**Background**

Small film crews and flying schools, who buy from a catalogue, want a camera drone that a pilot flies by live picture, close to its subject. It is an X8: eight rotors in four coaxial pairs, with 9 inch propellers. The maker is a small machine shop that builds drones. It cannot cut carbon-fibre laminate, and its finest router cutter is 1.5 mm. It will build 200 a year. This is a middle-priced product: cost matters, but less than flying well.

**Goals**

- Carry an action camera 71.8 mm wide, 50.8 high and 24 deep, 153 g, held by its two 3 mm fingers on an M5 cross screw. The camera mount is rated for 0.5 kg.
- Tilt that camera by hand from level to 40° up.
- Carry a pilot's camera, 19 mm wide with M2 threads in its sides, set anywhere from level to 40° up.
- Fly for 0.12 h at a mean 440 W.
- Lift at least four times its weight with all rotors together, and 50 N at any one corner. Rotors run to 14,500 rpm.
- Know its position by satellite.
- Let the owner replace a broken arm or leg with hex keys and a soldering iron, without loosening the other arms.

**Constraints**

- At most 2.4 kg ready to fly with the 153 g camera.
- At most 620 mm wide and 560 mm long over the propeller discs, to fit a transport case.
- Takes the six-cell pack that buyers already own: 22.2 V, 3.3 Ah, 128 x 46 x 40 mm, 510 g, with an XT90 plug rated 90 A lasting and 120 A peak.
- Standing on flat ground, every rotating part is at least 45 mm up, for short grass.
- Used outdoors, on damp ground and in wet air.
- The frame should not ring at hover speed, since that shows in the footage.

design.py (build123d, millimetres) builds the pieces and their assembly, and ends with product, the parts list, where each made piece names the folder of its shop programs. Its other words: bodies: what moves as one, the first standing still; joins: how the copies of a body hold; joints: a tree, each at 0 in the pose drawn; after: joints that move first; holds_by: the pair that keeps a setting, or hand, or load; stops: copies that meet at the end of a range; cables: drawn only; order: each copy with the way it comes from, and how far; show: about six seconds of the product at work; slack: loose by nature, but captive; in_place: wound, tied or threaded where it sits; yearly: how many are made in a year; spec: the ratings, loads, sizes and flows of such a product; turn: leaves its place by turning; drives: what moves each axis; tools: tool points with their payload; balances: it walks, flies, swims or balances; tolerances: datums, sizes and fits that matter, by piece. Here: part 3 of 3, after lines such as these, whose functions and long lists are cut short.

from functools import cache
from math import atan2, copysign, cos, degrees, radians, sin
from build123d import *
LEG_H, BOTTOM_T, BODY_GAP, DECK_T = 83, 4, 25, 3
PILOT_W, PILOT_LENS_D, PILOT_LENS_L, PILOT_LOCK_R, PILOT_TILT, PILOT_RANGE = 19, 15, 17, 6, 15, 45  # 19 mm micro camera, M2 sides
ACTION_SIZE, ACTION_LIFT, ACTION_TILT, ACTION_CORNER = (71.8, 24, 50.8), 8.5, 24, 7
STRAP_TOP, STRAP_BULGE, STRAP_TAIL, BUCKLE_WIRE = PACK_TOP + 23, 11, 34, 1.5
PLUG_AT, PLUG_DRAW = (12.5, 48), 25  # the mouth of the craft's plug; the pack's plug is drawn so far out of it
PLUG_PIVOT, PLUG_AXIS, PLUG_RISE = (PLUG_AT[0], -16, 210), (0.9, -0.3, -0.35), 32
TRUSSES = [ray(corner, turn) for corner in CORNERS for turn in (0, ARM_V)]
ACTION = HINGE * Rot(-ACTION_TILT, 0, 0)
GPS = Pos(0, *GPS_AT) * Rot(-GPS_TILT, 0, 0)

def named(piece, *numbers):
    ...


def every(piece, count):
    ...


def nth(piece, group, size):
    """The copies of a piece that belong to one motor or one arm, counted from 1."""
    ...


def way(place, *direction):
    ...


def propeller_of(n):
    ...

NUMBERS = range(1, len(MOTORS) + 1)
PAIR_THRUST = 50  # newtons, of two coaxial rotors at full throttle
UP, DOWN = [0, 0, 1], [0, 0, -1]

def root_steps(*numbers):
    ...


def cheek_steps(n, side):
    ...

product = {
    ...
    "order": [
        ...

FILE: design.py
        {"group": "nose", "steps": [
            {"put": ["Camera mount-1"]},
            {"put": [*nth("Mount insert", 1, 2), "Hinge nut-1"], "from": [1, 0, 0], "travel": 10},
            {"put": nth("Mount insert", 2, 2), "from": [-1, 0, 0], "travel": 10},
            cheek_steps(1, 1), {"put": ["@cheek 1"], "from": [1, 0, 0], "travel": 15},
            {"put": nth("Nose screw", 1, 2), "from": [1, 0, 0], "travel": 15},
            {"put": ["Pilot camera-1", "Pilot camera lens-1"], "from": [-1, 0, 0], "travel": 30},
            {"put": nth("Camera screw, locking patch", 1, 2), "from": [1, 0, 0], "travel": 15},
            cheek_steps(2, -1), {"put": ["@cheek 2"], "from": [-1, 0, 0], "travel": 15},
            {"put": nth("Nose screw", 2, 2), "from": [-1, 0, 0], "travel": 15},
            {"put": nth("Camera screw, locking patch", 2, 2), "from": [-1, 0, 0], "travel": 15}]},
        {"put": ["@nose"], "from": UP, "travel": 40},
        *root_steps(len(TRUSSES) + 1, len(TRUSSES) + 2),
        {"put": ["Tail bracket-1"], "from": UP, "travel": 30},
        {"put": ["GPS module-1", "GPS patch-1"], "from": way(GPS, 0, 0, 1), "travel": 10},
        {"put": ["GPS plug-1"], "from": way(GPS, 0, -1, 0), "travel": 8},
        {"group": "deck", "steps": [
            {"put": ["Deck-1"]},
            {"put": ["Battery pad-1"], "from": UP, "travel": 5},
            {"put": every("Antenna jack", 2), "from": DOWN, "travel": 15},
            {"put": every("Jack washer", 2), "from": UP, "travel": 12},
            {"put": every("Jack nut", 2), "from": UP, "travel": 12}]},
        {"put": ["@deck"], "from": UP, "travel": 20},
        {"put": every("Deck washer", 16), "from": UP, "travel": 5},
        {"put": every("Deck screw", 16), "from": UP, "travel": 15},
        {"put": ["Grommet-1"], "from": UP, "travel": 8},  # stretched over the main plug, which has come up through the bare hole
        {"put": every("Antenna", 2), "from": UP, "travel": 12},
        {"put": ["Action camera-1", "Action camera front screen-1", "Action camera lens-1", "Action camera rear screen-1"], "from": way(ACTION, 0, 0, 1), "travel": 20},
        {"put": ["Thumb screw-1"], "from": [-1, 0, 0], "travel": 25},
        {"put": ["Battery-1", "Balance plug-1", "Battery plug-1"], "from": UP, "travel": 20},
        {"put": ["Main plug-1"], "from": [0, 1, 0], "travel": 15},  # it comes up through the deck's hole on its leads
        {"put": ["Front strap-1", "Rear strap-1"], "in_place": "wound"},
        {"put": ["Strap buckle-1"], "from": [1, 0, 0], "travel": STRAP_TAIL},  # it comes sewn into the strap, whose tail is threaded through it
        {"put": [propeller_of(n) for n in NUMBERS[0::2]], "from": UP, "travel": 20},
        {"put": named("Propeller nut", *NUMBERS[0::2]), "from": UP, "travel": 12},
        {"put": [propeller_of(n) for n in NUMBERS[1::2]], "from": DOWN, "travel": LEG_H},  # from below the feet
        {"put": named("Propeller nut", *NUMBERS[1::2]), "from": DOWN, "travel": 12},
    ],
    "show": [
        {"move": {"action camera tilt": -ACTION_TILT, "pilot camera tilt": -PILOT_TILT, "plug.turn": PLUG_RISE}, "seconds": 0.8},
        {"move": {"action camera tilt": 11, "pilot camera tilt": 25, "plug.slide": PLUG_DRAW}, "seconds": 0.9},
        {"move": {f"rotor {n}": 360 for n in NUMBERS}, "seconds": 1.5},
        {"move": {f"rotor {n}": 2160 for n in NUMBERS}, "seconds": 3, "steady": True},
    ],
    "spec": {"grams": 2380, "volts": 22.2, "watts": 440, "run_hours": 0.12, "use": "outdoor", "rpm": 14500,
             "loads": [{"on": f"Motor plate-{2 * a - 1}", "newtons": PAIR_THRUST, "way": UP} for a in (1, 4)]},
}
